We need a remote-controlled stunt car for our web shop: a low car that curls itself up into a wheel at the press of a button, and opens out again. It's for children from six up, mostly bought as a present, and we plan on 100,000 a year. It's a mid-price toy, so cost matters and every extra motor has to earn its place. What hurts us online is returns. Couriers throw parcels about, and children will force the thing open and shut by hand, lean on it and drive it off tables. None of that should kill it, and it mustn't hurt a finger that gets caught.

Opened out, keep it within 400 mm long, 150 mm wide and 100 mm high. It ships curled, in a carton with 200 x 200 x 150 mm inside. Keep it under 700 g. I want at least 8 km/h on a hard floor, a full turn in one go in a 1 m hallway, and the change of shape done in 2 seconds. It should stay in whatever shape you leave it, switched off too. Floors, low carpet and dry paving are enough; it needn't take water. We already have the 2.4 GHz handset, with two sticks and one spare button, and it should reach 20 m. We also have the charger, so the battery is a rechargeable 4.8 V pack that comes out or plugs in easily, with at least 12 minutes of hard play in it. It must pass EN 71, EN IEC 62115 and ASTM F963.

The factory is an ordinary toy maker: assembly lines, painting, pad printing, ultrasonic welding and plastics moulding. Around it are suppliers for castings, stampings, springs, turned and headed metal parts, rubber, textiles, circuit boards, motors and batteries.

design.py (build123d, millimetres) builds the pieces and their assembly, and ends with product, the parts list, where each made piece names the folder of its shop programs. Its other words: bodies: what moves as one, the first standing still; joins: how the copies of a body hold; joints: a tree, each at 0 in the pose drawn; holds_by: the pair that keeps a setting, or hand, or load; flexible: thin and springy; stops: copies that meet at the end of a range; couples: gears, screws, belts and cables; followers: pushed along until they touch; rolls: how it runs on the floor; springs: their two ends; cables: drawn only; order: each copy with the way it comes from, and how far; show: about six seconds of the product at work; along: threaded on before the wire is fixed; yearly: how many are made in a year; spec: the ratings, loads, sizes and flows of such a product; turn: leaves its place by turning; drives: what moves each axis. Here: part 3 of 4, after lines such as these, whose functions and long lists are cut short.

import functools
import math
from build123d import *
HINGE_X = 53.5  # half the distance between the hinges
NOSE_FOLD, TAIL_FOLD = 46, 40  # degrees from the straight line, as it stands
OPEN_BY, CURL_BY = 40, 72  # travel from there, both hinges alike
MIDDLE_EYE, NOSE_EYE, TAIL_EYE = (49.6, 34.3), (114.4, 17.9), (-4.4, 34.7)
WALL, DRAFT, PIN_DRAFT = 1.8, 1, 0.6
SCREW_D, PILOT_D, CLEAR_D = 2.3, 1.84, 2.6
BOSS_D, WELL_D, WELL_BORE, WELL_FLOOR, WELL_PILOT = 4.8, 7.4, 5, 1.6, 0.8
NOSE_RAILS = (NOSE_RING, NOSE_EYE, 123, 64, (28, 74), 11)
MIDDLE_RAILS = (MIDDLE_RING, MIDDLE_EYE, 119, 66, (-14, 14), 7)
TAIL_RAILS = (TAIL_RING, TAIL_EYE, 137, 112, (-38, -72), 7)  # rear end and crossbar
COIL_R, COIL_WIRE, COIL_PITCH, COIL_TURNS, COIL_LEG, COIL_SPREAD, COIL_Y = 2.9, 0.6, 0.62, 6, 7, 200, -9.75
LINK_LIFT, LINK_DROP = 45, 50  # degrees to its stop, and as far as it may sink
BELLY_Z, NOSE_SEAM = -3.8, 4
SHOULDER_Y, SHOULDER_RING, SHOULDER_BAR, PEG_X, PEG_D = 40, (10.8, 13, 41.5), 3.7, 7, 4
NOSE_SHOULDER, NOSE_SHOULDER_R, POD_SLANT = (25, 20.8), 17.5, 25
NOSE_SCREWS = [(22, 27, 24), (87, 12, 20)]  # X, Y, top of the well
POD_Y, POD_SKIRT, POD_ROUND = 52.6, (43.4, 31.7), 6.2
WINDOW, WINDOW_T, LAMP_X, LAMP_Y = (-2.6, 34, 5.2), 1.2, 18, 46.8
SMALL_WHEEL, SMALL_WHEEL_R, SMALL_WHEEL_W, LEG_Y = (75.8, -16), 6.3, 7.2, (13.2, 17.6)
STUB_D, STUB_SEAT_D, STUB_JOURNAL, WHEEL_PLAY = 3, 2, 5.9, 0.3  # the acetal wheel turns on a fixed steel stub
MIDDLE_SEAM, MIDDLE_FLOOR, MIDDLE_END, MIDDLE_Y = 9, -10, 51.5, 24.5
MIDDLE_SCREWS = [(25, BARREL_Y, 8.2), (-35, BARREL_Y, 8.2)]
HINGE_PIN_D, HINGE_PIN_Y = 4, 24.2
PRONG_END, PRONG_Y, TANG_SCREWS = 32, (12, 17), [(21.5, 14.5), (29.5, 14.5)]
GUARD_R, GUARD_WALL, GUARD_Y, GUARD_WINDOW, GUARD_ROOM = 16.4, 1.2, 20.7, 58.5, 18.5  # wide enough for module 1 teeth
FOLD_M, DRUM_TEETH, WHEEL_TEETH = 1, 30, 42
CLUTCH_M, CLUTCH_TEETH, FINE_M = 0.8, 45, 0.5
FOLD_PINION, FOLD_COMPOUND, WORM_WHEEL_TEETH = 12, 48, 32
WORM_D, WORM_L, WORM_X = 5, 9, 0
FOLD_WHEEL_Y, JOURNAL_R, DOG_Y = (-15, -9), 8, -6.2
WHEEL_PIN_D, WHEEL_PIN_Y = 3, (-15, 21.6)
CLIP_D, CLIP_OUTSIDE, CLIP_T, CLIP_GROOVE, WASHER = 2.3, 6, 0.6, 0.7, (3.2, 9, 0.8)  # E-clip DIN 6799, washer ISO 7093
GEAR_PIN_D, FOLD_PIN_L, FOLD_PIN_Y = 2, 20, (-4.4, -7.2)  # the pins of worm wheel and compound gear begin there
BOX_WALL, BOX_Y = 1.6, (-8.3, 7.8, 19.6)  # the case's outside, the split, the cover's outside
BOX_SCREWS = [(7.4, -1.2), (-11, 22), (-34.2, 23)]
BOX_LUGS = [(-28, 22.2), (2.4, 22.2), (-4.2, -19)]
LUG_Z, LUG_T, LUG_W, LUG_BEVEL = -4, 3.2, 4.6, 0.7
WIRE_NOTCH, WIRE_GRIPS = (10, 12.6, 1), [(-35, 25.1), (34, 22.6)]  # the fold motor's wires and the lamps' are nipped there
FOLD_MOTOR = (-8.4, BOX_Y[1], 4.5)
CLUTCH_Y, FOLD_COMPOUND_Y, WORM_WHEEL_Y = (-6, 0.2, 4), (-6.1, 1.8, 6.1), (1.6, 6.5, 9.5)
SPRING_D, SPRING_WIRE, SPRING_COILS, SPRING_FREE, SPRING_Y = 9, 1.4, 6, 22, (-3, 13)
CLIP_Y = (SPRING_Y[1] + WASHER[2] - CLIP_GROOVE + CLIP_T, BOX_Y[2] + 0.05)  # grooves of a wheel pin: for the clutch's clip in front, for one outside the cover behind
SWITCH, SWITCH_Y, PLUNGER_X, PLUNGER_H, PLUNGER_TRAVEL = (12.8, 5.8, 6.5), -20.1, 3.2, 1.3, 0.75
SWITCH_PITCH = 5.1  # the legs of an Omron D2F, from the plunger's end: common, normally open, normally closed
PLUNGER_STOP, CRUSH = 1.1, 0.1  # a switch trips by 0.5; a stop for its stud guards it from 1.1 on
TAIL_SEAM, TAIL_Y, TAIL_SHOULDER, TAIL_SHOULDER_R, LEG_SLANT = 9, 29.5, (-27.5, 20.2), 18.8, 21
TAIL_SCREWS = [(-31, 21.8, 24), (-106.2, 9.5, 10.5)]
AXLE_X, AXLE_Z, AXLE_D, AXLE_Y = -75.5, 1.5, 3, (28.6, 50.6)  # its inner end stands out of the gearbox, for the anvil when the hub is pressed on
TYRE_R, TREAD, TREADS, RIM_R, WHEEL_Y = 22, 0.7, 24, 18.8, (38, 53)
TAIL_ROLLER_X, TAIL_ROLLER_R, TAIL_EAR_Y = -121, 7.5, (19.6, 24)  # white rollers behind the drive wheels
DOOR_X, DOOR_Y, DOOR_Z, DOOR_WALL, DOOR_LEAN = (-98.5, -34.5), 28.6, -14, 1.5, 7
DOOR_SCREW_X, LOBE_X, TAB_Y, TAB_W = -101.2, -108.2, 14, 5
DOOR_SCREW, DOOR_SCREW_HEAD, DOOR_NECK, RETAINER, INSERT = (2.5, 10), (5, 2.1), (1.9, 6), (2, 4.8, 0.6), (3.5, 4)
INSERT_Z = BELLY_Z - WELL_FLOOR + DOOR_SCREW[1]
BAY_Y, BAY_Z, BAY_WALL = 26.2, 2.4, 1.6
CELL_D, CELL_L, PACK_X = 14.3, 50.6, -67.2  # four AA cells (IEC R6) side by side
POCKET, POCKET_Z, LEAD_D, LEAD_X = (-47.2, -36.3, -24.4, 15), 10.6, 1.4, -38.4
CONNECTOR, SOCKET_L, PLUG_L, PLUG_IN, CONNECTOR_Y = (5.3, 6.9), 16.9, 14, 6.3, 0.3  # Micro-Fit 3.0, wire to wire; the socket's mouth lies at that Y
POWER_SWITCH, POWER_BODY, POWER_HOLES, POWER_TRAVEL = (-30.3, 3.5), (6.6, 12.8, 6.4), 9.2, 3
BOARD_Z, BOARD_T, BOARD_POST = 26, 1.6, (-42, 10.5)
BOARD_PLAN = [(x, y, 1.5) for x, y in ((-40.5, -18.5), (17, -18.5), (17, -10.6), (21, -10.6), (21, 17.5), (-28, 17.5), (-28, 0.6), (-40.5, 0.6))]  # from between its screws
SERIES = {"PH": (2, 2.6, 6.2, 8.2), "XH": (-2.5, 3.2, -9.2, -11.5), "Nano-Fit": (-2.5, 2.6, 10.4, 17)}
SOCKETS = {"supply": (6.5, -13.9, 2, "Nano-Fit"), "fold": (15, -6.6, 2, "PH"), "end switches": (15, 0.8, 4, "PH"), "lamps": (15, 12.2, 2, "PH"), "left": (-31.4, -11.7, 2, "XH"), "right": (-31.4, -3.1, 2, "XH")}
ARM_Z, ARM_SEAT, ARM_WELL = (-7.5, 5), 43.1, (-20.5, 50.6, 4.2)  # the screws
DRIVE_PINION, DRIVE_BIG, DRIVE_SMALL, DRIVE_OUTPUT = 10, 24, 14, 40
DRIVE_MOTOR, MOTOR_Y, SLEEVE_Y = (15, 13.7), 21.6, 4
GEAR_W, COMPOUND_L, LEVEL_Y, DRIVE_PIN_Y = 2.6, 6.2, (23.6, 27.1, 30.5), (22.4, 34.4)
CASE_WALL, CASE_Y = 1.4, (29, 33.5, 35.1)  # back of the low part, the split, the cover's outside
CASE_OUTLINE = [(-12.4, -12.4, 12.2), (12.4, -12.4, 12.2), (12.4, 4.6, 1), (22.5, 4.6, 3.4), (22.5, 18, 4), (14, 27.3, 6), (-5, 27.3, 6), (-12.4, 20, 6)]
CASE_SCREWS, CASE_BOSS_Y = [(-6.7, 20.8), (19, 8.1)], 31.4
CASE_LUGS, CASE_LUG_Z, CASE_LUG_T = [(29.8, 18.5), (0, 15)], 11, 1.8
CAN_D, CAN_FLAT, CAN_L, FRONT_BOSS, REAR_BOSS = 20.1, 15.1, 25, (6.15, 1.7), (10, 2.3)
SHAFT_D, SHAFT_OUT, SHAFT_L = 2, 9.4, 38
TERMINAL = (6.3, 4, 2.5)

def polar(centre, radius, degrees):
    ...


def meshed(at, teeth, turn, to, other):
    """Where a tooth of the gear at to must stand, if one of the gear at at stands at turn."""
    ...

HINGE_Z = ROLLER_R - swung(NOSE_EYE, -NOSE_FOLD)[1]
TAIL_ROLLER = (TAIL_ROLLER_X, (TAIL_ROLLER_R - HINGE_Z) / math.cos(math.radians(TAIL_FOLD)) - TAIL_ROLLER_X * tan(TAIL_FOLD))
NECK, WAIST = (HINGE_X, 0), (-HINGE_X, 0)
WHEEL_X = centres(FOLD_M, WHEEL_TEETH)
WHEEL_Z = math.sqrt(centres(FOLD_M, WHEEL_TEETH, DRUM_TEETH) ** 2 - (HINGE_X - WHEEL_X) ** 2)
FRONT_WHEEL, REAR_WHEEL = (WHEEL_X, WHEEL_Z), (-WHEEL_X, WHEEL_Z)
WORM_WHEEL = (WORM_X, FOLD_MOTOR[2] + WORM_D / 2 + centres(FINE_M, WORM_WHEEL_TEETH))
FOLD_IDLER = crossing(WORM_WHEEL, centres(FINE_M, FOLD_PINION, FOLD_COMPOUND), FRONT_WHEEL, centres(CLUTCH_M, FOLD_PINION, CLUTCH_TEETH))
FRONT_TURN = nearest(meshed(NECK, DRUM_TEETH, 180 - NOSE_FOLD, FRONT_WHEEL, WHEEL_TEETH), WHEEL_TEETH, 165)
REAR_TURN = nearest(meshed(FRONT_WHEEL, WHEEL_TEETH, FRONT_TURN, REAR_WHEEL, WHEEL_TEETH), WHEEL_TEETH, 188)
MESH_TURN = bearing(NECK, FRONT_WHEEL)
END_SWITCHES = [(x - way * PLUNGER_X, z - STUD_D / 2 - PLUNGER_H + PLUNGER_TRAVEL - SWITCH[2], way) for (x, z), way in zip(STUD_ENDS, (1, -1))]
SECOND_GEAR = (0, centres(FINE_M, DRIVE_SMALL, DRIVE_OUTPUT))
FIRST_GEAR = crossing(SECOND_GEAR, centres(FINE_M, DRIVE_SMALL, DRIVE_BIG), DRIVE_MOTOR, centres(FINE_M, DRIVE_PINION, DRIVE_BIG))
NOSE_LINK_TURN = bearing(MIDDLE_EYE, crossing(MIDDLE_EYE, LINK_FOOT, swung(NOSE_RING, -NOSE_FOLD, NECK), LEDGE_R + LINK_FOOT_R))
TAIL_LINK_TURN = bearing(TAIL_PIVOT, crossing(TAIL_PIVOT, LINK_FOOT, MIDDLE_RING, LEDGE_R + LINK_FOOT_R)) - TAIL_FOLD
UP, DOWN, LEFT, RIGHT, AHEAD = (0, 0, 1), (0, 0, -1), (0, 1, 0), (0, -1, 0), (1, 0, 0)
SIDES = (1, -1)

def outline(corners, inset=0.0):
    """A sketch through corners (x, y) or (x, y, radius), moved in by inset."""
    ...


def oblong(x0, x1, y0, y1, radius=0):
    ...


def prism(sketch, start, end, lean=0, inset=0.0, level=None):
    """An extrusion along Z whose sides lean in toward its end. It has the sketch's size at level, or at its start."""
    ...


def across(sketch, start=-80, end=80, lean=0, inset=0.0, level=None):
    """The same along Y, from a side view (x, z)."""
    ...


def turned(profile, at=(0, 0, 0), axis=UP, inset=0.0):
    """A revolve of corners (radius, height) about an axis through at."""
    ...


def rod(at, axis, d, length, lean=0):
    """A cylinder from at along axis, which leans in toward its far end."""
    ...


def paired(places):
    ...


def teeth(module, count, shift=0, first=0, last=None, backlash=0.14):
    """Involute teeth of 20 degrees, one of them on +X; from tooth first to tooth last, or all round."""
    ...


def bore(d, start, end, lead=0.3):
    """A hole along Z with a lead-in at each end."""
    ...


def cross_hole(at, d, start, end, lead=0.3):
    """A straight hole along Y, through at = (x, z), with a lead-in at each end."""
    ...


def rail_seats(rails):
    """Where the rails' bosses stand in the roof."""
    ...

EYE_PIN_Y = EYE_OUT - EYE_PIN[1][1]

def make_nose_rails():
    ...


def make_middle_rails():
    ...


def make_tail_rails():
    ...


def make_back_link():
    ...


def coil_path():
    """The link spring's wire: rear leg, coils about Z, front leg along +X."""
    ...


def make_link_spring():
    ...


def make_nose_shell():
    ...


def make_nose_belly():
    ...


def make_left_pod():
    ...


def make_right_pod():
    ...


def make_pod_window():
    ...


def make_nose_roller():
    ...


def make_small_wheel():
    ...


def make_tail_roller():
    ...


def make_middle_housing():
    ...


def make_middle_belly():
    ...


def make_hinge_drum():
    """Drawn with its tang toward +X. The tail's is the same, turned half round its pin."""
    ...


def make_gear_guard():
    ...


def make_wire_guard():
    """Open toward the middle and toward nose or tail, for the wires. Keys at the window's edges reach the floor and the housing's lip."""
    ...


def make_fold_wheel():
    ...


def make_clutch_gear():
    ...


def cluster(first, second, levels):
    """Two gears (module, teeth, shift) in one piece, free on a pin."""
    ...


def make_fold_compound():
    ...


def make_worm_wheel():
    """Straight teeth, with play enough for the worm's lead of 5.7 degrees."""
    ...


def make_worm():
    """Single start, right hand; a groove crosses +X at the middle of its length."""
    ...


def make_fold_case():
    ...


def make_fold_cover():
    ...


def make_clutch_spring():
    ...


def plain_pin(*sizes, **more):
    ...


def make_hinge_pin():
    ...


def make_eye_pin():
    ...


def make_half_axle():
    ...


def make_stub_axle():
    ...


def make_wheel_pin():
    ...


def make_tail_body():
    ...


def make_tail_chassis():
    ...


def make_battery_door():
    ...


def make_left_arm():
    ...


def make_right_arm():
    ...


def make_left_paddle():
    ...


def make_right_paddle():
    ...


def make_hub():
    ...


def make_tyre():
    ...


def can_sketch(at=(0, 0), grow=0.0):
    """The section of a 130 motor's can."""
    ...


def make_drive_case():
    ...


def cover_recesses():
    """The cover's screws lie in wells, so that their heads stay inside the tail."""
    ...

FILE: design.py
def make_drive_cover():
    _, split, outside = CASE_Y
    with BuildPart() as part:
        add(across(CASE_OUTLINE, split, outside, DRAFT))
        add([rod((x, CASE_BOSS_Y, z), LEFT, WELL_D, split - CASE_BOSS_Y, -DRAFT) & across(CASE_OUTLINE, split, CASE_BOSS_Y, DRAFT) for x, z in CASE_SCREWS])
        add(rod((0, split, 0), LEFT, 7, WHEEL_Y[0] + 3.4 - split, DRAFT))  # the axle's bearing
        add(rod((FIRST_GEAR[0], split + 0.5, FIRST_GEAR[1]), RIGHT, 4.4, split + 0.3 - LEVEL_Y[0] - COMPOUND_L, DRAFT))
        for x, z in (FIRST_GEAR, SECOND_GEAR):
            add(rod((x, DRIVE_PIN_Y[1] + 0.1, z), RIGHT, GEAR_PIN_D + 0.05, 8), mode=Mode.SUBTRACT)
        add(cross_hole((0, 0), AXLE_D + 0.1, split, WHEEL_Y[0] + 3.4), mode=Mode.SUBTRACT)
        add(cover_recesses(), mode=Mode.SUBTRACT)
    return part.part


def pressed_gear(count, width, shaft):
    with BuildPart() as part:
        extrude(teeth(FINE_M, count), amount=width, dir=UP)
        add(bore(shaft - 0.04, 0, width, 0.2), mode=Mode.SUBTRACT)
    return part.part


def make_motor_pinion():
    return pressed_gear(DRIVE_PINION, GEAR_W + 0.6, SHAFT_D)


def make_output_gear():
    return pressed_gear(DRIVE_OUTPUT, GEAR_W + 0.1, AXLE_D)


def make_drive_compound():
    return cluster((FINE_M, DRIVE_BIG), (FINE_M, DRIVE_SMALL), (0, GEAR_W, COMPOUND_L))


def make_board():
    """The bare receiver board, with its origin between its two screws."""
    with BuildPart() as part:
        with BuildSketch():
            add(outline(BOARD_PLAN))
            with GridLocations(0, 2 * BOARD_POST[1], 1, 2):
                Circle(2.7 / 2, mode=Mode.SUBTRACT)
            x, y, pins, series = SOCKETS["supply"]
            with Locations([(x + 7.18, y + pin * SERIES[series][0]) for pin in range(pins)]):  # pegs of the Nano-Fit socket
                Circle(1.7 / 2, mode=Mode.SUBTRACT)
        extrude(amount=BOARD_T)
    return part.part


# ---------------------------------------------------------------- bought parts
def make_motor_can():
    with BuildPart() as part:
        extrude(can_sketch(), amount=CAN_L, dir=DOWN)
        add([rod((0, 0, 0), UP, *FRONT_BOSS), rod((0, 0, -CAN_L), DOWN, *REAR_BOSS)])
        x, y, length = TERMINAL
        add([prism(oblong(side * x - 0.2, side * x + 0.2, y - 0.8, y + 0.8), -CAN_L, -CAN_L - length) for side in SIDES])
        add([rod((0, 0, -2), DOWN, 13.4, 16), rod((0, 0, 2), DOWN, SHAFT_D + 0.06, SHAFT_L)], mode=Mode.SUBTRACT)
    return part.part


def make_motor_rotor():
    with BuildPart() as part:
        add(rod((0, 0, SHAFT_OUT), DOWN, SHAFT_D, SHAFT_L))
        add(rod((0, 0, -2.2), DOWN, 12.6, 15.6))
    return part.part


def cross_recess(top):
    return [prism(oblong(-1.2, 1.2, -0.25, 0.25), top - 1, top + 1).rotate(Axis.Z, turn) for turn in (0, 90)]


def make_screw(length):
    with BuildPart() as part:
        add(turned([(0, -length), (0.25, -length), (SCREW_D / 2, 1.84 - length), (SCREW_D / 2, 0), (2.2, 0), (2.2, 1.1), (1.45, 1.9), (0, 1.9)]))
        add(cross_recess(1.9), mode=Mode.SUBTRACT)
    return part.part


def make_door_screw():
    (d, length), (head, height), (neck, reach) = DOOR_SCREW, DOOR_SCREW_HEAD, DOOR_NECK
    with BuildPart() as part:
        add(turned([(0, -length), (d / 2 - 0.3, -length), (d / 2, 0.3 - length), (d / 2, -reach), (neck / 2, -reach), (neck / 2, 0), (head / 2, 0), (head / 2, 0.9), (head / 2 - 1, height), (0, height)]))
        add(cross_recess(height), mode=Mode.SUBTRACT)
    return part.part


def make_insert():
    with BuildPart() as part:
        add(turned(oblong(DOOR_SCREW[0] / 2, INSERT[0] / 2, -INSERT[1], 0)))
    return part.part


def make_dowel(length):
    return plain_pin([(GEAR_PIN_D, length)], None, lead=0.2)


def make_washer(inside, outside, thickness):
    with BuildPart() as part:
        add(turned(oblong(inside / 2, outside / 2, 0, thickness)))
    return part.part


def make_e_clip():
    with BuildPart() as part:
        with BuildSketch():
            Circle(CLIP_OUTSIDE / 2)
            Circle(CLIP_D / 2, mode=Mode.SUBTRACT)
            Polygon((0, 0.97), (0, -0.97), (3.2, -0.97), (3.2, 0.97), align=None, mode=Mode.SUBTRACT)
        extrude(amount=CLIP_T)
    return part.part


def make_end_switch():
    l, w, h = SWITCH
    with BuildPart() as part:
        Box(l, w, h, align=(Align.CENTER, Align.CENTER, Align.MIN))
        with GridLocations(SWITCH_PITCH, 0, 3, 1):
            Box(0.8, 0.5, 2.6, align=(Align.CENTER, Align.CENTER, Align.MAX))
        add(rod((PLUNGER_X, 0, h), DOWN, 2.1, 3.2), mode=Mode.SUBTRACT)
    return part.part


def make_end_switch_plunger():
    with BuildPart() as part:
        add(turned([(0, -2.2), (1, -2.2), (1, PLUNGER_H, 0.6), (0, PLUNGER_H)], (PLUNGER_X, 0, SWITCH[2])))
    return part.part


POWER_LUGS = (4.7, 3)  # pitch and height of its terminals


def make_power_switch():
    (w, l, h), ear, (pitch, lug) = POWER_BODY, POWER_HOLES + 2.4, POWER_LUGS
    with BuildPart() as part:
        add([prism(oblong(-w / 2, w / 2, -ear, ear, 2), 0, 0.5), prism(oblong(-w / 2, w / 2, -l / 2, l / 2), 0.5, h)])
        add([prism(oblong(-1, 1, y - 0.4, y + 0.4), h, h + lug) for y in (-pitch, 0, pitch)])
        add([rod((0, side * POWER_HOLES, 0), UP, 2.5, 1) for side in SIDES], mode=Mode.SUBTRACT)
        add(prism(oblong(-1.55, 1.55, -1.5 - POWER_TRAVEL / 2, 1.5 + POWER_TRAVEL / 2), 0, 3), mode=Mode.SUBTRACT)
    return part.part


def make_power_slider():
    with BuildPart() as part:
        add(prism(oblong(-1.5, 1.5, POWER_TRAVEL / 2 - 1.5, POWER_TRAVEL / 2 + 1.5), 2.95, -8))
    return part.part


def make_battery_pack():
    with BuildPart() as part:
        add(across(oblong(-2 * CELL_D - 0.1, 2 * CELL_D + 0.1, 0, CELL_D + 0.2, CELL_D / 2), -CELL_L / 2, CELL_L / 2))
    return part.part


def keyed_nose(grow=0.0):
    """The part of the plug that enters the socket."""
    w, h = (size / 2 - 0.8 for size in CONNECTOR)
    return across([(-w, -h), (w, -h), (w, h), (0.8 - w, h), (-w, h - 0.8)], -PLUG_IN, 0, inset=-grow)


def make_battery_socket():
    """Its mouth lies at Y = 0, and its catch toward +X."""
    w, h = (size / 2 for size in CONNECTOR)
    with BuildPart() as part:
        add(across(oblong(-w, w, -h, h), -SOCKET_L, 0))
        add(prism([(w, -0.8), (w + 0.8, -2.8), (w, -2.8)], -1.2, 1.2))
        add(keyed_nose(0.05), mode=Mode.SUBTRACT)
    return part.part


def make_battery_plug():
    (w, h), back = (size / 2 for size in CONNECTOR), PLUG_L - PLUG_IN
    latch = [(w, 3), (w, 1.8), (w + 1, 1.8), (w + 1, -2.9), (w + 0.2, -2.9), (w + 0.2, -3.5), (w + 1.2, -4.6), (w + 1.8, -4.6), (w + 1.8, back - 1), (w + 1, back - 1), (w + 1, 3)]
    with BuildPart() as part:
        add([across(oblong(-w, w, -h, h), 0, back), keyed_nose(), prism(latch, -1.5, 1.5)])
    return part.part


def make_lamp():
    with BuildPart() as part:
        add(turned([(0, 0), (1.9, 0), (1.9, 1), (1.5, 1), (1.5, 5.16, 1.45), (0, 5.16)]))
        with GridLocations(2.5, 0, 2, 1):
            Box(0.5, 0.5, 4, align=(Align.CENTER, Align.CENTER, Align.MAX))
    return part.part


# ---------------------------------------------------------------- places
def tipped(at, degrees):
    """A frame at a point of a side view, its X turned up by degrees."""
    return Location((at[0], 0, at[1]), (0, -degrees, 0))


def on_pin(at, y=0, turn=0, side=1):
    """The place of a round piece whose Z lies across the toy, at y on that side; its X stands at turn."""
    x, z = polar((0, 0), 1, turn)
    return Plane((at[0], side * y, at[1]), x_dir=(x, 0, z), z_dir=(0, side, 0)).location


def seated(at, head):
    """The place of a screw whose head lies toward head."""
    return Plane(at, z_dir=head).location


MIDDLE = Location((0, 0, HINGE_Z), (0, 0, -90))
NOSE = MIDDLE * tipped(NECK, -NOSE_FOLD)
TAIL = MIDDLE * tipped(WAIST, TAIL_FOLD)
NOSE_LINK, TAIL_LINK = MIDDLE * tipped(MIDDLE_EYE, NOSE_LINK_TURN), TAIL * tipped(TAIL_EYE, TAIL_LINK_TURN)
LEGS = TAIL * tipped(TAIL_SHOULDER, LEG_SLANT)
DRIVES = [TAIL * Location((AXLE_X, 0, AXLE_Z), (0, 0, turn)) for turn in (0, 180)]
DRIVE_MOTOR_AT = on_pin(DRIVE_MOTOR, MOTOR_Y, 180)
FOLD_MOTOR_AT = Plane(FOLD_MOTOR, x_dir=LEFT, z_dir=AHEAD).location
SWITCHES_AT = [MIDDLE * Location((x, SWITCH_Y, z), (0, 0, 90 - 90 * way)) for x, z, way in END_SWITCHES]
POWER_AT = TAIL * Location((POWER_SWITCH[0], 0, POWER_SWITCH[1]))
CONNECTOR_AT = TAIL * Location((POCKET[0] + CONNECTOR[0] / 2 + 0.1, CONNECTOR_Y, POCKET_Z - CONNECTOR[1] / 2))
BOARD_AT = TAIL * Location((BOARD_POST[0], 0, BOARD_Z))
GUARDS = [(NECK, MESH_TURN), (WAIST, 180 - MESH_TURN)]
LAMP_AT = polar(NOSE_SHOULDER, LAMP_X, -POD_SLANT)

SECOND_TURN = meshed((0, 0), DRIVE_OUTPUT, 0, SECOND_GEAR, DRIVE_SMALL)
FIRST_TURN = meshed(SECOND_GEAR, DRIVE_BIG, SECOND_TURN, FIRST_GEAR, DRIVE_SMALL)
PINION_TURN = meshed(FIRST_GEAR, DRIVE_BIG, FIRST_TURN, DRIVE_MOTOR, DRIVE_PINION)
IDLER_TURN = meshed(FRONT_WHEEL, CLUTCH_TEETH, FRONT_TURN, FOLD_IDLER, FOLD_PINION)
WORM_WHEEL_TURN = meshed(FOLD_IDLER, FOLD_COMPOUND, IDLER_TURN, WORM_WHEEL, FOLD_PINION)
WORM_TURN = -(WORM_WHEEL_TURN - 270) * WORM_WHEEL_TEETH
WORM_AT = Plane((WORM_X, *FOLD_MOTOR[1:]), x_dir=UP, z_dir=AHEAD).location * Rot(0, 0, WORM_TURN)


def shell_screws(frame, places):
    return [frame * seated((x, y, z - WELL_FLOOR), DOWN) for x, y, z in places]


LONG_SCREWS = {
    "nose": shell_screws(NOSE, paired(NOSE_SCREWS)),
    "middle": shell_screws(MIDDLE, paired(MIDDLE_SCREWS)),
    "tail": shell_screws(TAIL, paired(TAIL_SCREWS)),
    "nose rails": shell_screws(NOSE, rail_seats(NOSE_RAILS)),
    "middle rails": shell_screws(MIDDLE, rail_seats(MIDDLE_RAILS)),
    "tail rails": shell_screws(TAIL, rail_seats(TAIL_RAILS)),
    "pods": [NOSE * on_pin(NOSE_SHOULDER, SHOULDER_RING[2] + WELL_FLOOR, 0, side) for side in SIDES],
    "arms": [TAIL * on_pin(TAIL_SHOULDER, ARM_SEAT, 0, side) for side in SIDES],
    "paddles": [LEGS * seated((x, y, z + WELL_FLOOR), UP) for x, y, z in paired([ARM_WELL])],
    "fold cover": [MIDDLE * on_pin(at, BOX_Y[1] + WELL_PILOT + WELL_FLOOR) for at in BOX_SCREWS],
    "fold gearbox": [MIDDLE * seated((x, y, LUG_Z + LUG_T), UP) for x, y in BOX_LUGS],
    "drive covers": [drive * on_pin(at, CASE_BOSS_Y + WELL_FLOOR) for drive in DRIVES for at in CASE_SCREWS],
    "drives": [drive * seated((x, y, CASE_LUG_Z + CASE_LUG_T), UP) for drive in DRIVES for x, y in CASE_LUGS],
    "board": [BOARD_AT * seated((0, side * BOARD_POST[1], BOARD_T), UP) for side in SIDES],
}
SHORT_SCREWS = {
    "nose drum": [NOSE * seated((x, y, BELLY_Z), DOWN) for x, y in paired(TANG_SCREWS)],
    "tail drum": [TAIL * seated((-x, y, BELLY_Z), DOWN) for x, y in paired(TANG_SCREWS)],
    "power switch": [POWER_AT * seated((0, side * POWER_HOLES, 0.5), UP) for side in SIDES],
}

if __name__ == "__main__":
    drum, link, link_spring, eye_pin, hinge_pin, stub = make_hinge_drum(), make_back_link(), make_link_spring(), make_eye_pin(), make_hinge_pin(), make_stub_axle()
    window, lamp, small_wheel, tail_roller, hub, tyre = make_pod_window(), make_lamp(), make_small_wheel(), make_tail_roller(), make_hub(), make_tyre()
    can, rotor, case, cover, compound = make_motor_can(), make_motor_rotor(), make_drive_case(), make_drive_cover(), make_drive_compound()
    pinion, output_gear, axle, fold_wheel, wheel_pin = make_motor_pinion(), make_output_gear(), make_half_axle(), make_fold_wheel(), make_wheel_pin()
    drive_pin, fold_pin, e_clip = make_dowel(DRIVE_PIN_Y[1] - DRIVE_PIN_Y[0]), make_dowel(FOLD_PIN_L), make_e_clip()

    end_switch, plunger, long_screw, short_screw = make_end_switch(), make_end_switch_plunger(), make_screw(8), make_screw(6)
    gear_guard, wire_guard = make_gear_guard(), make_wire_guard()
    window_at = polar(NOSE_SHOULDER, (WINDOW[0] + WINDOW[1]) / 2, -POD_SLANT)
    assembly = Compound(children=[
        MIDDLE * make_middle_belly(),  # Middle belly-1
        MIDDLE * make_middle_housing(),  # Middle housing-1
        MIDDLE * make_middle_rails(),  # Middle rails-1
        MIDDLE * make_fold_case(),  # Fold case-1
        MIDDLE * make_fold_cover(),  # Fold cover-1
        MIDDLE * FOLD_MOTOR_AT * can,  # Fold motor-1
        MIDDLE * FOLD_MOTOR_AT * rotor,  # Fold rotor-1
        MIDDLE * WORM_AT * make_worm(),  # Worm-1
        MIDDLE * on_pin(WORM_WHEEL, 0, WORM_WHEEL_TURN) * make_worm_wheel(),  # Worm wheel-1
        MIDDLE * on_pin(FOLD_IDLER, 0, IDLER_TURN) * make_fold_compound(),  # Fold compound gear-1
        MIDDLE * on_pin(FRONT_WHEEL, 0, FRONT_TURN) * make_clutch_gear(),  # Clutch gear-1
        MIDDLE * on_pin(FRONT_WHEEL, SPRING_Y[0]) * make_clutch_spring(),  # Clutch spring-1
        MIDDLE * on_pin(FRONT_WHEEL, SPRING_Y[1]) * make_washer(*WASHER),  # Clutch washer-1
        *[MIDDLE * on_pin(at, 0, turn) * fold_wheel for at, turn in ((FRONT_WHEEL, FRONT_TURN), (REAR_WHEEL, REAR_TURN))],  # Fold wheel
        *[MIDDLE * on_pin(at, WHEEL_PIN_Y[0]) * wheel_pin for at in (FRONT_WHEEL, REAR_WHEEL)],  # Wheel pin
        *[MIDDLE * on_pin(at, y, 270) * e_clip for at, y in ((FRONT_WHEEL, SPRING_Y[1] + WASHER[2]), (REAR_WHEEL, CLIP_Y[1]))],  # E-clip
        *[MIDDLE * on_pin(at, y) * fold_pin for at, y in zip((WORM_WHEEL, FOLD_IDLER), FOLD_PIN_Y)],  # Fold gear pin
        *[place * end_switch for place in SWITCHES_AT],  # End switch
        *[place * plunger for place in SWITCHES_AT],  # End switch plunger
        *[MIDDLE * on_pin(at, -HINGE_PIN_Y, 0, -1) * hinge_pin for at in (NECK, WAIST)],  # Hinge pin
        *[place * drum for place in (NOSE, TAIL * Rot(0, 180, 0))],  # Hinge drum
        *[MIDDLE * on_pin(at, -GUARD_Y, turn) * gear_guard for at, turn in GUARDS],  # Gear guard
        *[MIDDLE * on_pin(at, -GUARD_Y, turn, -1) * wire_guard for at, turn in GUARDS],  # Wire guard
        *[frame * on_pin(at, -EYE_PIN_Y, 0, -1) * eye_pin for frame, at in ((NOSE, NOSE_EYE), (MIDDLE, MIDDLE_EYE), (TAIL, TAIL_EYE))],  # Eye pin
        *[place * link for place in (NOSE_LINK, TAIL_LINK)],  # Back link
        *[place * on_pin((0, 0), COIL_Y) * link_spring for place in (NOSE_LINK, TAIL_LINK)],  # Link spring
        NOSE * make_nose_belly(),  # Nose belly-1
        NOSE * make_nose_shell(),  # Nose shell-1
        NOSE * make_nose_rails(),  # Nose rails-1
        NOSE * on_pin(NOSE_EYE, 0, NOSE_FOLD - 90) * make_nose_roller(),  # Nose roller-1
        NOSE * make_left_pod(),  # Left pod-1
        NOSE * make_right_pod(),  # Right pod-1
        *[NOSE * on_pin(window_at, POD_Y - WINDOW_T, -POD_SLANT, side) * window for side in SIDES],  # Pod window
        *[NOSE * on_pin(LAMP_AT, LAMP_Y - 1, 90 - POD_SLANT, side) * lamp for side in SIDES],  # Lamp
        *[NOSE * on_pin(SMALL_WHEEL, LEG_Y[1] + WHEEL_PLAY, 0, side) * small_wheel for side in SIDES],  # Small wheel
        *[NOSE * on_pin(SMALL_WHEEL, -LEG_Y[1] - STUB_JOURNAL, 0, -side) * stub for side in SIDES],  # Stub axle
        TAIL * make_tail_chassis(),  # Tail chassis-1
        TAIL * make_tail_body(),  # Tail body-1
        TAIL * make_tail_rails(),  # Tail rails-1
        TAIL * make_battery_door(),  # Battery door-1
        TAIL * Location((PACK_X, 0, DOOR_Z + DOOR_WALL)) * make_battery_pack(),  # Battery pack-1
        CONNECTOR_AT * make_battery_socket(),  # Battery socket-1
        CONNECTOR_AT * make_battery_plug(),  # Battery plug-1
        TAIL * seated((DOOR_SCREW_X, 0, BELLY_Z - WELL_FLOOR), DOWN) * make_door_screw(),  # Door screw-1
        TAIL * Location((DOOR_SCREW_X, 0, BELLY_Z)) * make_washer(*RETAINER),  # Retaining washer-1
        TAIL * Location((DOOR_SCREW_X, 0, INSERT_Z)) * make_insert(),  # Door insert-1
        POWER_AT * make_power_switch(),  # Power switch-1
        POWER_AT * make_power_slider(),  # Power slider-1
        BOARD_AT * make_board(),  # Receiver board-1
        LEGS * make_left_arm(),  # Left arm-1
        LEGS * make_right_arm(),  # Right arm-1
        LEGS * make_left_paddle(),  # Left paddle-1
        LEGS * make_right_paddle(),  # Right paddle-1
        *[TAIL * on_pin(TAIL_ROLLER, TAIL_EAR_Y[1] + WHEEL_PLAY, -90 - TAIL_FOLD, side) * tail_roller for side in SIDES],  # Tail roller
        *[TAIL * on_pin(TAIL_ROLLER, -TAIL_EAR_Y[1] - STUB_JOURNAL, 0, -side) * stub for side in SIDES],  # Stub axle
        *[drive * case for drive in DRIVES],  # Drive case
        *[drive * cover for drive in DRIVES],  # Drive cover
        *[drive * DRIVE_MOTOR_AT * can for drive in DRIVES],  # Drive motor
        *[drive * DRIVE_MOTOR_AT * rotor for drive in DRIVES],  # Drive rotor
        *[drive * on_pin(DRIVE_MOTOR, LEVEL_Y[0] - 0.1, PINION_TURN) * pinion for drive in DRIVES],  # Motor pinion
        *[drive * on_pin(at, y, turn) * compound for drive in DRIVES for at, y, turn in zip((FIRST_GEAR, SECOND_GEAR), LEVEL_Y, (FIRST_TURN, SECOND_TURN))],  # Drive compound gear
        *[drive * on_pin(at, DRIVE_PIN_Y[0]) * drive_pin for drive in DRIVES for at in (FIRST_GEAR, SECOND_GEAR)],  # Drive gear pin
        *[drive * on_pin((0, 0), LEVEL_Y[2]) * output_gear for drive in DRIVES],  # Output gear
        *[drive * on_pin((0, 0), AXLE_Y[0]) * axle for drive in DRIVES],  # Half axle
        *[drive * on_pin((0, 0)) * hub for drive in DRIVES],  # Hub
        *[drive * on_pin((0, 0)) * tyre for drive in DRIVES],  # Tyre
        *[place * long_screw for places in LONG_SCREWS.values() for place in places],  # Long screw
        *[place * short_screw for places in SHORT_SCREWS.values() for place in places],  # Short screw
    ])


# ---------------------------------------------------------------- product
def spot(frame, x, y, z):
    return [round(v, 3) for v in (frame * Location((x, y, z))).position]


def way(frame, x, y, z):
    return [round(v, 6) for v in ((frame * Location((x, y, z))).position - frame.position).normalized()]


def copies(name, *numbers):
    return [f"{name}-{n}" for n in numbers]


def screws(*groups):
    """The names of the screws of these groups."""
    names = {}
    for kind, table in (("Long screw", LONG_SCREWS), ("Short screw", SHORT_SCREWS)):
        count = 0
        for group, places in table.items():
            names[group] = copies(kind, *range(count + 1, count + len(places) + 1))
            count += len(places)
    return [name for group in groups for name in names[group]]


def made(folder, material, finish):
    return {"folder": folder, "material": material, "finish": finish}


def hinge(name, on, frame, at, y=0, **more):
    """A hinge across the toy, which moves the body of the same name unless another is given."""
    return {"name": name, "type": "hinge", "on": on, "moves": name, "at": spot(frame, at[0], y, at[1]), "axis": way(MIDDLE, *LEFT), **more}


def mesh(follows, drive, ratio, *between):
    return {"follows": follows, "drive": drive, "ratio": ratio, "between": list(between)}


def put(names, frame=None, direction=None, travel=None):
    step = {"put": [names] if isinstance(names, str) else names}
    return step if frame is None else {**step, "from": way(frame, *direction), "travel": travel}


def drive_steps(n):
    """The steps that build the left (1) or right (2) wheel drive."""
    drive, pair = DRIVES[n - 1], (2 * n - 1, 2 * n)
    return {"group": f"drive {n}", "steps": [
        put(f"Drive case-{n}"),
        put([f"Drive motor-{n}", f"Drive rotor-{n}"], drive, RIGHT, 40),
        put(f"Motor pinion-{n}", drive, LEFT, 20),
        put(copies("Drive gear pin", *pair), drive, LEFT, 20),
        *[put(f"Drive compound gear-{k}", drive, LEFT, 20) for k in pair],
        {"group": f"axle {n}", "steps": [put(f"Half axle-{n}"), put(f"Output gear-{n}", drive, RIGHT, 10)]},
        put(f"@axle {n}", drive, LEFT, 20),
        put(f"Drive cover-{n}", drive, LEFT, 25),
        put(screws("drive covers")[2 * n - 2:2 * n], drive, LEFT, 15),
        put(f"Hub-{n}", drive, LEFT, 20),  # pressed on with the axle's inner end on an anvil
        put(f"Tyre-{n}", drive, LEFT, 20),
    ]}


def drum_steps(n):
    """Both guards go on the ends of the drum's tube."""
    return {"group": f"drum {n}", "steps": [put(f"Hinge drum-{n}"), put(f"Gear guard-{n}", MIDDLE, RIGHT, 20), put(f"Wire guard-{n}", MIDDLE, LEFT, 20)]}


def idler_steps(wheel, stub, frame, side):
    """The wheel goes on its stub axle, which is then pressed in from outside up to its shoulder."""
    return [{"group": wheel, "steps": [put(stub), put(wheel, frame, (0, -side, 0), 12)]}, put(f"@{wheel}", frame, (0, side, 0), 15)]


def pod_steps(n, hand, side):
    """A pod goes on the open nose shell, so that its lamp's wires can be led through the shoulder."""
    return [
        {"group": f"{hand} pod", "steps": [put(f"{hand.capitalize()} pod-1"), put(f"Lamp-{n}", NOSE, (0, -side, 0), 25)]},
        put(f"@{hand} pod", NOSE, (0, side, 0), 25),
        put(screws("pods")[n - 1], NOSE, (0, side, 0), 25),
        put(f"Pod window-{n}", NOSE, (0, side, 0), 10),
    ]


def link_steps(n, frame):
    """The spring goes on the link's sleeve, and both between the eyes."""
    return [{"group": f"link {n}", "steps": [put(f"Back link-{n}"), put(f"Link spring-{n}", frame, RIGHT, 12)]}, put(f"@link {n}", frame, UP, 30)]


def spring_tip(place, end):
    rear, _, front = coil_path()
    return spot(place * on_pin((0, 0), COIL_Y), *(front @ 1 if end else rear @ 0))


def lay(body, frame, *points):
    return [(body, Vector(spot(frame, *point))) for point in points]


def wire(d, colour, *stations):
    """One insulated wire, on a smooth line through its stations."""
    points = [point for _, point in stations]
    legs = [(b - a).normalized() for a, b in zip(points, points[1:])]
    heading = [(a + b).normalized() for a, b in zip(legs[:1] + legs, legs + legs[-1:])]
    return {"d": d, "finish": f"{colour} plastic", "through": [[body, [round(v, 2) for v in point], [round(v, 3) for v in ahead]] for (body, point), ahead in zip(stations, heading)]}


def from_socket(name, pin):
    """Out of a socket's plug, level with the board."""
    x, y, _, series = SOCKETS[name]
    step, height, mouth, back = SERIES[series]
    return lay("tail", BOARD_AT, *((x + reach, y + pin * step, BOARD_T + height) for reach in (mouth / 2, back)))


def to_waist(name, pin, x, y, z):
    """From a socket on the board's front edge down the tail's front, in a bight that the curling takes up, and over the drum's tube, in a lane of its own."""
    start = SOCKETS[name][1] + pin * SERIES["PH"][0]
    down = [(x + 1, start + (y - start) / 5, z + 20), (x, y - (y - start) / 5, z + 16), (x - 5, y, z + 10), (x - 4, y, z + 3), (-10, y, z + 1)]
    return from_socket(name, pin) + lay("tail", TAIL, *down) + lay("middle", MIDDLE, (-HINGE_X, y, z))


def terminal(place, side):
    x, y, length = TERMINAL
    return (place * Location((side * x, y, -CAN_L - length + 0.5))).position


def supply_wires():
    (x, z), (pitch, lug), top, wires = POWER_SWITCH, POWER_LUGS, POCKET_Z + BAY_WALL, []
    on_lug = lambda y: lay("tail", TAIL, (x, y, z + POWER_BODY[2] + lug + 1), (x, y, z + POWER_BODY[2] + lug - 0.5))
    under_board = lambda pin, y: from_socket("supply", pin) + lay("tail", TAIL, (-14.4, y, 26.6), (-16.5, y, 21.8), (-23, y + 2, 20.5))
    for side, colour in POLES:
        plug, socket = (lay("tail", CONNECTOR_AT, (0, y, side * 1.5), (0, y + way * 1.5, side * 1.5)) for y, way in ((PLUG_L - PLUG_IN - 0.5, 1), (0.5 - SOCKET_L, -1)))
        wires.append(wire(LEAD_D, colour, *plug, *lay("tail", TAIL, (-41.6, 13.6, 5.4 + side), (-38, 10, 1.2 + side), (-37.6, 0, -0.3 + 0.8 * side), (-37.6, -14, -0.3 + 0.8 * side), (-39.4, -21 + side, -1.8))))
        nipped = [(LEAD_X, -side * LEAD_D / 2, height) for height in (POCKET_Z, top + 0.5)]
        lead = socket + lay("tail", TAIL, (-41.2, -22.4, 7 + 1.4 * side), (-37.7, -18, 6.4 + 0.8 * side), (-37.6, -6, 5.8 + 0.8 * side), *nipped)
        onward = lay("tail", TAIL, (-34.4, -0.4, 17.4)) + on_lug(0) if side > 0 else lay("tail", TAIL, (-36, 0, 19.6), (-29, -6, 21)) + under_board(0, -13.9)[::-1]
        wires.append(wire(LEAD_D, colour, *lead, *onward))
    return [*wires, wire(LEAD_D, "red", *under_board(1, -16.4), *lay("tail", TAIL, (-28.4, -8, 18.4)), *on_lug(-pitch))]


def motor_wires():
    wires = []
    for pin, (side, colour) in enumerate(POLES):
        (x0, y0, z0), (x1, y1, z1) = (terminal(Location((AXLE_X, 0, AXLE_Z), (0, 0, turn)) * DRIVE_MOTOR_AT, side) for turn in (0, 180))
        y = -11 - 2 * pin
        wires.append(wire(1.2, colour, *from_socket("left", pin), *lay("tail", TAIL, (-88.2, y - 0.4, 28), (-84.4, y, 25.1), (-79, y, 24.4), (-73, y + 1, 22), (x0 - 2.4, y0 - 4 - pin, z0 + 1), (x0, y0, z0))))
        wires.append(wire(1.2, colour, *from_socket("right", pin), *lay("tail", TAIL, (-88.6 - pin, -0.5 - pin, 28.6), (x1 - side, y1 + 1.5, z1 + 6.4), (x1, y1 + 4, z1 + 2.6), (x1, y1, z1))))
        x, y, z = terminal(FOLD_MOTOR_AT, -side)
        lane, high, nip = 15.8 + 1.1 * pin, WIRE_NOTCH[0] + 0.7 + 1.2 * pin, BOX_Y[1] + WIRE_NOTCH[2] / 2
        inside = [(-47, lane, high), (-43.4, 11.5, high), (-40.6, nip, high), (-38.4, nip, high), (-37.2, nip, high), (-36.2, (y + nip) / 2, high), (x, y, z)]
        wires.append(wire(1, colour, *to_waist("fold", pin, -15 - 1.2 * pin, lane, 8.2), *lay("middle", MIDDLE, *inside)))
    return wires


def switch_wires():
    """Through each cradle's gate: white to the normally open leg in the middle, yellow on under the switch to the common leg below the plunger."""
    wires = []
    for k, (x, z, turn) in enumerate(END_SWITCHES):
        for pin in (0, 1):
            lane, gate, floor = 15.7 + 0.95 * (2 * k + pin), x - turn * (1 if pin else 2.2), MIDDLE_FLOOR + WALL + 0.9
            run = [(-45, lane, 2), (-41.6, lane, floor + 2), (-37, lane - 1, floor)] + ([(-30, lane - 1, floor), (gate - 8, lane - 1, floor), (gate, 5, floor)] if k == 0 else [(gate - 1, 8, floor)])
            under = [(x + turn * 1.5, SWITCH_Y + 1, floor + 0.5)] if pin else []
            wires.append(wire(0.8, "yellow" if pin else "white", *to_waist("end switches", 2 * k + pin, -17.2, lane, 6.6),
                              *lay("middle", MIDDLE, *run, (gate, -15, floor), *under, (x + turn * SWITCH_PITCH * pin, SWITCH_Y, z - 2.3))))
    return wires


def into_pod(side, pole, lane):
    """Out through the shoulder and along the pod to a lead of its lamp."""
    pod, z = NOSE * tipped(NOSE_SHOULDER, -POD_SLANT), pole * 0.5
    return lay("nose", pod, (PEG_X + lane, side * 33, z), (PEG_X + lane, side * (SHOULDER_Y + 0.5), z), (PEG_X + 4, side * (43.4 - lane), z * 1.6), (LAMP_X, side * (43.4 - lane), pole * 1.25))


def lamp_wires():
    wires = []
    for pin, (pole, colour) in enumerate(POLES):
        lane = 17.9 + 0.9 * pin
        gripped = [(x + dx, wall - 0.4, 5 - pin) for x, wall in WIRE_GRIPS for dx in (-1.5, 1.5)]
        along = lay("middle", MIDDLE, (-46, lane + 0.6, 6 - pin), (-40.6, 20.4, 5 - pin), *gripped[:2], (2, 23.5, 5 - pin), (14, 22, 5 - pin), *gripped[2:], (41, 20.3, 5 - pin), (46, lane + 0.6, 5.6 - pin), (HINGE_X, lane, 7))
        bight = lay("nose", NOSE, (10, lane, 7.5), (15.5, lane, 10), (22, lane, 9), (26, lane, 14), (25, lane, 20), (28, lane + 3, 22))
        wires.append(wire(0.8, colour, *to_waist("lamps", pin, -15.6, lane, 8.2), *along, *bight, *into_pod(1, pole, -0.5)))
        wires.append(wire(0.8, colour, *reversed(into_pod(1, pole, 0.5)), *into_pod(-1, pole, 0.5)))
    return wires


POLES = ((1, "red"), (-1, "black"))
WHITE, BLACK, GREEN, GEAR_WHITE, ZINC = "#f1ecee plastic", "#141414 plastic", "#43b014 plastic", "#f3f0e6 plastic", "zinc steel"
ACETAL, PIN_STEEL, HANDS = "acetal (POM)", "cold-heading steel C10C", ((1, "left", 1), (2, "right", -1))
DRIVE_MOTOR_NAME, FOLD_MOTOR_NAME = (f"130-size DC motor 4.8 V {rating}, knurled shaft, with suppression capacitors" for rating in ("3 W, 15000 rpm", "2.5 W, 12000 rpm"))
END_SWITCH_NAME, POWER_SWITCH_NAME = "micro switch 12.8 x 5.8 x 6.5, 30 V 1 A", "slide switch with ears, 28 V 6 A"
MESH_WAY = (HINGE_X - WHEEL_X, 0, -WHEEL_Z)  # a drum enters its fold wheel along their line of centres

product = {
    "name": "Curling stunt toy",
    "yearly": 100000,
    "pieces": {
        "Nose shell": made("nose_shell", "ABS", WHITE),
        "Nose belly": made("nose_belly", "ABS", BLACK),
        "Nose rails": made("nose_rails", "ABS", BLACK),
        "Nose roller": made("nose_roller", ACETAL, WHITE),
        "Left pod": made("left_pod", "ABS", GREEN),
        "Right pod": made("right_pod", "ABS", GREEN),
        "Pod window": made("pod_window", "PC", "#2e343a plastic"),
        "Small wheel": made("small_wheel", ACETAL, BLACK),
        "Middle housing": made("middle_housing", "ABS", WHITE),
        "Middle belly": made("middle_belly", "ABS", BLACK),
        "Middle rails": made("middle_rails", "ABS", BLACK),
        "Back link": made("back_link", "ABS", WHITE),
        "Link spring": made("link_spring", "spring steel", "blackened steel"),
        "Hinge drum": made("hinge_drum", "PA6", BLACK),
        "Gear guard": made("gear_guard", "ABS", BLACK),
        "Wire guard": made("wire_guard", "ABS", BLACK),
        "Fold case": made("fold_case", "PA6", BLACK),
        "Fold cover": made("fold_cover", "PA6", BLACK),
        "Worm wheel": made("worm_wheel", ACETAL, GEAR_WHITE),
        "Fold compound gear": made("fold_compound", ACETAL, GEAR_WHITE),
        "Clutch gear": made("clutch_gear", ACETAL, GEAR_WHITE),
        "Clutch spring": made("clutch_spring", "spring steel", "steel"),
        "Fold wheel": made("fold_wheel", ACETAL, GEAR_WHITE),
        "Tail body": made("tail_body", "ABS", WHITE),
        "Tail chassis": made("tail_chassis", "ABS", BLACK),
        "Tail rails": made("tail_rails", "ABS", BLACK),
        "Tail roller": made("tail_roller", ACETAL, WHITE),
        "Battery door": made("battery_door", "ABS", BLACK),
        "Left arm": made("left_arm", "ABS", WHITE),
        "Right arm": made("right_arm", "ABS", WHITE),
        "Left paddle": made("left_paddle", "ABS", GREEN),
        "Right paddle": made("right_paddle", "ABS", GREEN),
        "Drive case": made("drive_case", "PA6", BLACK),
        "Drive cover": made("drive_cover", "PA6", BLACK),
        "Motor pinion": made("motor_pinion", ACETAL, GEAR_WHITE),
        "Drive compound gear": made("drive_compound", ACETAL, GEAR_WHITE),
        "Output gear": made("output_gear", ACETAL, GEAR_WHITE),
        "Hub": made("hub", "ABS", BLACK),
        "Tyre": made("tyre", "TPE", "black rubber"),
        "Hinge pin": made("hinge_pin", PIN_STEEL, ZINC),
        "Eye pin": made("eye_pin", PIN_STEEL, ZINC),
        "Wheel pin": made("wheel_pin", PIN_STEEL, ZINC),
        "Half axle": made("half_axle", PIN_STEEL, ZINC),
        "Stub axle": made("stub_axle", PIN_STEEL, "blackened steel"),
        "Receiver board": made("board", "FR4", "green"),
        "Drive motor": {"bought": DRIVE_MOTOR_NAME, "material": "steel", "finish": ZINC, "grams": 11},
        "Drive rotor": {"bought": DRIVE_MOTOR_NAME, "material": "steel", "finish": "steel", "grams": 7},
        "Fold motor": {"bought": FOLD_MOTOR_NAME, "material": "steel", "finish": ZINC, "grams": 11},
        "Fold rotor": {"bought": FOLD_MOTOR_NAME, "material": "steel", "finish": "steel", "grams": 7},
        "Worm": {"bought": "worm, module 0.5, single start, 6 x 9, for a 2 mm shaft", "material": "PA6", "finish": GEAR_WHITE, "grams": 0.2},
        "End switch": {"bought": END_SWITCH_NAME, "material": "PA6", "finish": BLACK, "grams": 0.6},
        "End switch plunger": {"bought": END_SWITCH_NAME, "material": "PA6", "finish": "red plastic", "grams": 0.05},
        "Power switch": {"bought": POWER_SWITCH_NAME, "material": "steel", "finish": ZINC, "grams": 2.2},
        "Power slider": {"bought": POWER_SWITCH_NAME, "material": "PA6", "finish": BLACK, "grams": 0.1},
        "Battery pack": {"bought": "NiMH battery pack 4.8 V 700 mAh, four AA cells and a 3 A PTC fuse in a sleeve", "material": "steel", "finish": "#2f7d3a plastic", "grams": 78},
        "Battery plug": {"bought": "keyed two-pole latching cable plug, 3 mm pitch, 8 A", "material": "PA6", "finish": BLACK, "grams": 0.6},
        "Battery socket": {"bought": "keyed two-pole cable socket with catch, 3 mm pitch, 8 A", "material": "PA6", "finish": BLACK, "grams": 0.7},
        "Lamp": {"bought": "LED 3", "finish": "clear"},
        "Clutch washer": {"bought": "large washer ISO 7093 for M3, 3.2 x 9 x 0.8", "material": "steel", "finish": ZINC, "grams": 0.35},
        "Door screw": {"bought": "captive pan head screw M2.5 x 10, neck 1.9 x 6", "material": "steel", "finish": "blackened steel", "grams": 0.5,
                       "threads": [{"male": True, "d": DOOR_SCREW[0], "pitch": 0.45, "from": [0, 0, -DOOR_NECK[1]], "to": [0, 0, -DOOR_SCREW[1]]}]},
        "Retaining washer": {"bought": "nylon retaining washer for M2.5, 2 x 4.8 x 0.6", "material": "PA6", "finish": BLACK, "grams": 0.01, "flexible": True},
        "Door insert": {"bought": "INSERT M2.5x4"},
        "E-clip": {"bought": "DIN6799 2.3"},
        "Fold gear pin": {"bought": "ISO2338 2x20"},
        "Drive gear pin": {"bought": "ISO2338 2x12"},
        "Long screw": {"bought": "TAPPING 2.3x8"},
        "Short screw": {"bought": "TAPPING 2.3x6", "finish": "blackened steel"},
    },
    "bodies": {
        "middle": ["Middle belly-1", "Middle housing-1", "Middle rails-1"],
        "nose": ["Nose belly-1", "Nose shell-1", "Nose rails-1", "Left pod-1", "Right pod-1", "Hinge drum-1", "Eye pin-1", *copies("Pod window", 1, 2), *copies("Lamp", 1, 2),
                 *copies("Stub axle", 1, 2), *screws("nose", "nose rails", "pods", "nose drum")],
        "tail": ["Tail chassis-1", "Tail body-1", "Tail rails-1", "Hinge drum-2", "Eye pin-3", "Battery door-1", "Battery pack-1", "Battery socket-1", "Battery plug-1", "Power switch-1",
                 "Receiver board-1", "Left arm-1", "Right arm-1", "Left paddle-1", "Right paddle-1", *copies("Drive case", 1, 2), *copies("Drive cover", 1, 2), *copies("Drive motor", 1, 2),
                 *copies("Drive gear pin", 1, 2, 3, 4), *copies("Stub axle", 3, 4), "Link spring-2", "Door screw-1", "Retaining washer-1", "Door insert-1",
                 *screws("tail", "tail rails", "arms", "paddles", "drive covers", "drives", "board", "tail drum", "power switch")],
        "nose link": ["Back link-1"],
        "tail link": ["Back link-2"],
        "front fold wheel": ["Fold wheel-1", "Clutch gear-1", "Clutch spring-1", "Clutch washer-1", "Wheel pin-1", "E-clip-1"],  # the clutch gear lifts and slips under overload
        "rear fold wheel": ["Fold wheel-2"],
        "fold idler": ["Fold compound gear-1"],
        "worm wheel": ["Worm wheel-1"],
        "worm": ["Worm-1", "Fold rotor-1"],
        "curled switch": ["End switch plunger-1"],
        "open switch": ["End switch plunger-2"],
        "power": ["Power slider-1"],
        "nose roller": ["Nose roller-1"],
        **{f"{hand} {body}": names for n, hand, _ in HANDS for body, names in {
            "wheel": [f"Hub-{n}", f"Tyre-{n}", f"Half axle-{n}", f"Output gear-{n}"],
            "second gear": [f"Drive compound gear-{2 * n}"],
            "first gear": [f"Drive compound gear-{2 * n - 1}"],
            "rotor": [f"Drive rotor-{n}", f"Motor pinion-{n}"],
            "small wheel": [f"Small wheel-{n}"],
            "tail roller": [f"Tail roller-{n}"],
        }.items()},
    },
    "joins": [
        ["Worm-1", "Fold rotor-1", "press"],
        ["Battery plug-1", "Battery socket-1", "snap"],
        ["Door insert-1", "Tail chassis-1", "press"],
        ["Eye pin-1", "Nose rails-1", "press"],
        ["Eye pin-2", "Middle rails-1", "press"],
        ["Eye pin-3", "Tail rails-1", "press"],
        *[join for n, hand, _ in HANDS for join in (
            [f"Hinge pin-{n}", "Middle belly-1", "press"],
            [f"End switch-{n}", "Middle belly-1", "press"],
            [f"Motor pinion-{n}", f"Drive rotor-{n}", "press"],
            [f"Output gear-{n}", f"Half axle-{n}", "press"],
            [f"Hub-{n}", f"Half axle-{n}", "press"],
            [f"Tyre-{n}", f"Hub-{n}", "press"],
            [f"Stub axle-{n}", "Nose belly-1", "press"],
            [f"Stub axle-{n + 2}", "Tail chassis-1", "press"],
            [f"Pod window-{n}", f"{hand.capitalize()} pod-1", "glue"],
            [f"Lamp-{n}", f"{hand.capitalize()} pod-1", "glue"],
        )],
    ],
    "joints": [
        hinge("neck", "middle", MIDDLE, NECK, moves="nose", range=[-OPEN_BY, CURL_BY], holds_by=["Worm-1", "Worm wheel-1"]),  # nothing presses them together: the worm locks under load
        hinge("waist", "middle", MIDDLE, WAIST, moves="tail", range=[-CURL_BY, OPEN_BY]),
        hinge("front fold wheel", "middle", MIDDLE, FRONT_WHEEL, FOLD_WHEEL_Y[1]),
        hinge("rear fold wheel", "middle", MIDDLE, REAR_WHEEL, FOLD_WHEEL_Y[1]),
        hinge("fold idler", "middle", MIDDLE, FOLD_IDLER),
        hinge("worm wheel", "middle", MIDDLE, WORM_WHEEL, WORM_WHEEL_Y[1]),
        {"name": "worm", "type": "hinge", "on": "middle", "moves": "worm", "at": spot(MIDDLE, *FOLD_MOTOR), "axis": way(MIDDLE, *AHEAD)},
        hinge("nose link", "middle", MIDDLE, MIDDLE_EYE, range=[-LINK_LIFT, LINK_DROP]),
        hinge("tail link", "tail", TAIL, TAIL_EYE, range=[-LINK_LIFT, LINK_DROP]),
        hinge("nose roller", "nose", NOSE, NOSE_EYE),
        *[{"name": name, "type": "slide", "on": "middle", "moves": name, "at": spot(place, PLUNGER_X, 0, SWITCH[2]), "axis": way(place, *DOWN), "range": [0, PLUNGER_STOP]}
          for name, place in zip(("curled switch", "open switch"), SWITCHES_AT)],
        {"name": "power", "type": "slide", "on": "tail", "moves": "power", "at": spot(POWER_AT, 0, 0, 1.5), "axis": way(POWER_AT, *RIGHT), "range": [0, POWER_TRAVEL], "holds_by": ["Power slider-1", "Power switch-1"]},
        *[joint for n, hand, side in HANDS for joint in (
            hinge(f"{hand} wheel", "tail", DRIVES[n - 1], (0, 0), CASE_Y[2]),
            hinge(f"{hand} second gear", "tail", DRIVES[n - 1], SECOND_GEAR, LEVEL_Y[2]),
            hinge(f"{hand} first gear", "tail", DRIVES[n - 1], FIRST_GEAR, LEVEL_Y[1]),
            hinge(f"{hand} rotor", "tail", DRIVES[n - 1], DRIVE_MOTOR, MOTOR_Y),
            hinge(f"{hand} small wheel", "nose", NOSE, SMALL_WHEEL, side * LEG_Y[1]),
            hinge(f"{hand} tail roller", "tail", TAIL, TAIL_ROLLER, side * TAIL_EAR_Y[1]),
        )],
    ],
    "stops": [
        {"joint": "nose link", "at": -LINK_LIFT, "between": ["Back link-1", "Middle rails-1"]},
        {"joint": "tail link", "at": -LINK_LIFT, "between": ["Back link-2", "Tail rails-1"]},
    ],
    # Each train is listed from its output back to its motor, which is what drives it
    "couples": [
        mesh("front fold wheel", "neck", -DRUM_TEETH / WHEEL_TEETH, "Fold wheel-1", "Hinge drum-1"),
        mesh("rear fold wheel", "front fold wheel", -1, "Fold wheel-2", "Fold wheel-1"),
        mesh("waist", "rear fold wheel", -WHEEL_TEETH / DRUM_TEETH, "Hinge drum-2", "Fold wheel-2"),
        mesh("fold idler", "front fold wheel", -CLUTCH_TEETH / FOLD_PINION, "Fold compound gear-1", "Clutch gear-1"),
        mesh("worm wheel", "fold idler", -FOLD_COMPOUND / FOLD_PINION, "Worm wheel-1", "Fold compound gear-1"),
        mesh("worm", "worm wheel", WORM_WHEEL_TEETH, "Worm-1", "Worm wheel-1"),
        *[couple for n, hand, _ in HANDS for couple in (
            mesh(f"{hand} second gear", f"{hand} wheel", -DRIVE_OUTPUT / DRIVE_SMALL, f"Drive compound gear-{2 * n}", f"Output gear-{n}"),
            mesh(f"{hand} first gear", f"{hand} second gear", -DRIVE_BIG / DRIVE_SMALL, f"Drive compound gear-{2 * n - 1}", f"Drive compound gear-{2 * n}"),
            mesh(f"{hand} rotor", f"{hand} first gear", -DRIVE_BIG / DRIVE_PINION, f"Motor pinion-{n}", f"Drive compound gear-{2 * n - 1}"),
        )],
    ],
    "followers": [
        {"joint": "nose link", "between": ["Back link-1", "Nose rails-1"], "toward": 1},
        {"joint": "tail link", "between": ["Back link-2", "Middle rails-1"], "toward": 1},
        {"joint": "curled switch", "between": ["End switch plunger-1", "Fold wheel-1"], "toward": -1},
        {"joint": "open switch", "between": ["End switch plunger-2", "Fold wheel-2"], "toward": -1},
    ],
    # Fold: the motor stalls at 7 mN m on this pack, which through the greased train, 343 to 1 at 30 %, is 0.72 N m; the clutch slips first. Worm and motor friction hold the pose.
    # The one motor moves neck and waist: its torque is that of both together, named here on the neck
    # Wheels: 6.4 mN m at stall, through 11.8 to 1 at 78 %; 10 km/h on the level. Each speed is that at the rated torque.
    "drives": [
        {"joint": "neck", "by": ["Fold motor-1", "Fold rotor-1"], "rated": 0.36, "peak": 0.5, "speed": 105},
        *[{"joint": f"{hand} wheel", "by": [f"Drive motor-{n}", f"Drive rotor-{n}"], "rated": 0.02, "peak": 0.05, "speed": 5000} for n, hand, _ in HANDS],
    ],
    "springs": [
        {"copy": "Link spring-1", "from": ["middle", spring_tip(NOSE_LINK, 0)], "to": ["nose link", spring_tip(NOSE_LINK, 1)]},
        {"copy": "Link spring-2", "from": ["tail", spring_tip(TAIL_LINK, 0)], "to": ["tail link", spring_tip(TAIL_LINK, 1)]},
        {"copy": "Clutch spring-1", "from": ["front fold wheel", spot(MIDDLE, WHEEL_X, SPRING_Y[0], WHEEL_Z)], "to": ["front fold wheel", spot(MIDDLE, WHEEL_X, SPRING_Y[1], WHEEL_Z)]},
    ],
    # Battery rail: 4.8 V from the pack, through its 3 A PTC, the 8 A connector and the 6 A slide switch to J1 (8 A), on 1.4 mm wires.
    # It carries 2.9 A with all motors running, and 5 A for a moment if all three start together; the pack's own resistance limits it to that.
    # The slide switch is the stop: it cuts every drive.
    # Logic rail: 3.3 V, 40 mA from the board's regulator, behind a diode and a reservoir of its own, for controller and radio.
    # Left and right drive motor: 2.4 A at stall. A 1 A PTC each (F1, F2; 1.8 A trips it), 4 A H-bridges Q2 to Q9, 3 A sockets J2 and J3, a pair of 1.2 mm wires each.
    # Fold motor: 1.9 A at stall. A 0.75 A PTC (F3; 1.5 A trips it), 4 A H-bridge Q10 to Q13, 2 A socket J4, a pair of 1 mm wires over the waist.
    # The controller stops it at an end switch with a reverse pulse. Each motor has 100 nF across its socket, besides its own capacitors.
    # End switches: two controller inputs, socket J5, two pairs of 0.8 mm wires over the waist. A pressed switch closes its pair; its normally closed leg is free.
    # Lamps: 25 mA through transistor Q1, socket J6, a pair of 0.8 mm wires over waist and neck to the left lamp, and on to the right one.
    "cables": supply_wires() + motor_wires() + switch_wires() + lamp_wires(),
    "order": [
        put("Middle belly-1"),
        *[put([f"End switch-{n}", f"End switch plunger-{n}"], MIDDLE, UP, 25) for n in (1, 2)],
        {"group": "fold gearbox", "steps": [
            put("Fold case-1"),
            *[put(name, MIDDLE, RIGHT, 45) for name in ("Fold wheel-1", "Wheel pin-1")],
            *[put(name, MIDDLE, LEFT, 35) for name in ("Clutch gear-1", "Clutch spring-1", "Clutch washer-1")],
            put("E-clip-1", MIDDLE, UP, 10),  # the clutch is now shut in itself, and loads neither case nor cover
            put(copies("Fold gear pin", 1, 2), MIDDLE, LEFT, 35),
            {"group": "fold motor", "steps": [put(["Fold motor-1", "Fold rotor-1"]), put("Worm-1", MIDDLE, AHEAD, 15)]},
            *[put(name, MIDDLE, LEFT, 35) for name in ("@fold motor", "Fold compound gear-1", "Worm wheel-1", "Fold cover-1")],
            put(screws("fold cover"), MIDDLE, LEFT, 25),
            *[put(name, MIDDLE, RIGHT, 45) for name in ("Fold wheel-2", "Wheel pin-2")],  # timed by the jig pins
            put("E-clip-2", MIDDLE, UP, 25),
        ]},
        put("@fold gearbox", MIDDLE, UP, 45),
        put(screws("fold gearbox"), MIDDLE, UP, 50),
        {"group": "tail", "steps": [
            put("Tail chassis-1"),
            put("Door insert-1", TAIL, UP, 15),
            *[step for n, _, side in HANDS for step in idler_steps(f"Tail roller-{n}", f"Stub axle-{n + 2}", TAIL, side)],
            drum_steps(2),
            put("@drum 2", TAIL, UP, 40),
            put(screws("tail drum"), TAIL, DOWN, 15),
            put(["Power switch-1", "Power slider-1"], TAIL, UP, 35),
            put(screws("power switch"), TAIL, UP, 35),
            *[step for n in (1, 2) for step in (drive_steps(n), put(f"@drive {n}", TAIL, UP, 45))],
            put(screws("drives"), TAIL, UP, 30),
            put("Receiver board-1", TAIL, UP, 20),
            put(screws("board"), TAIL, UP, 20),
        ]},

        put("@tail", MIDDLE, (-MESH_WAY[0], *MESH_WAY[1:]), 40),
        put("Hinge pin-2", MIDDLE, LEFT, 70),
        {"group": "nose", "steps": [
            put("Nose belly-1"),
            *[step for n, _, side in HANDS for step in idler_steps(f"Small wheel-{n}", f"Stub axle-{n}", NOSE, side)],
            drum_steps(1),
            put("@drum 1", NOSE, UP, 40),
            put(screws("nose drum"), NOSE, DOWN, 15),
        ]},
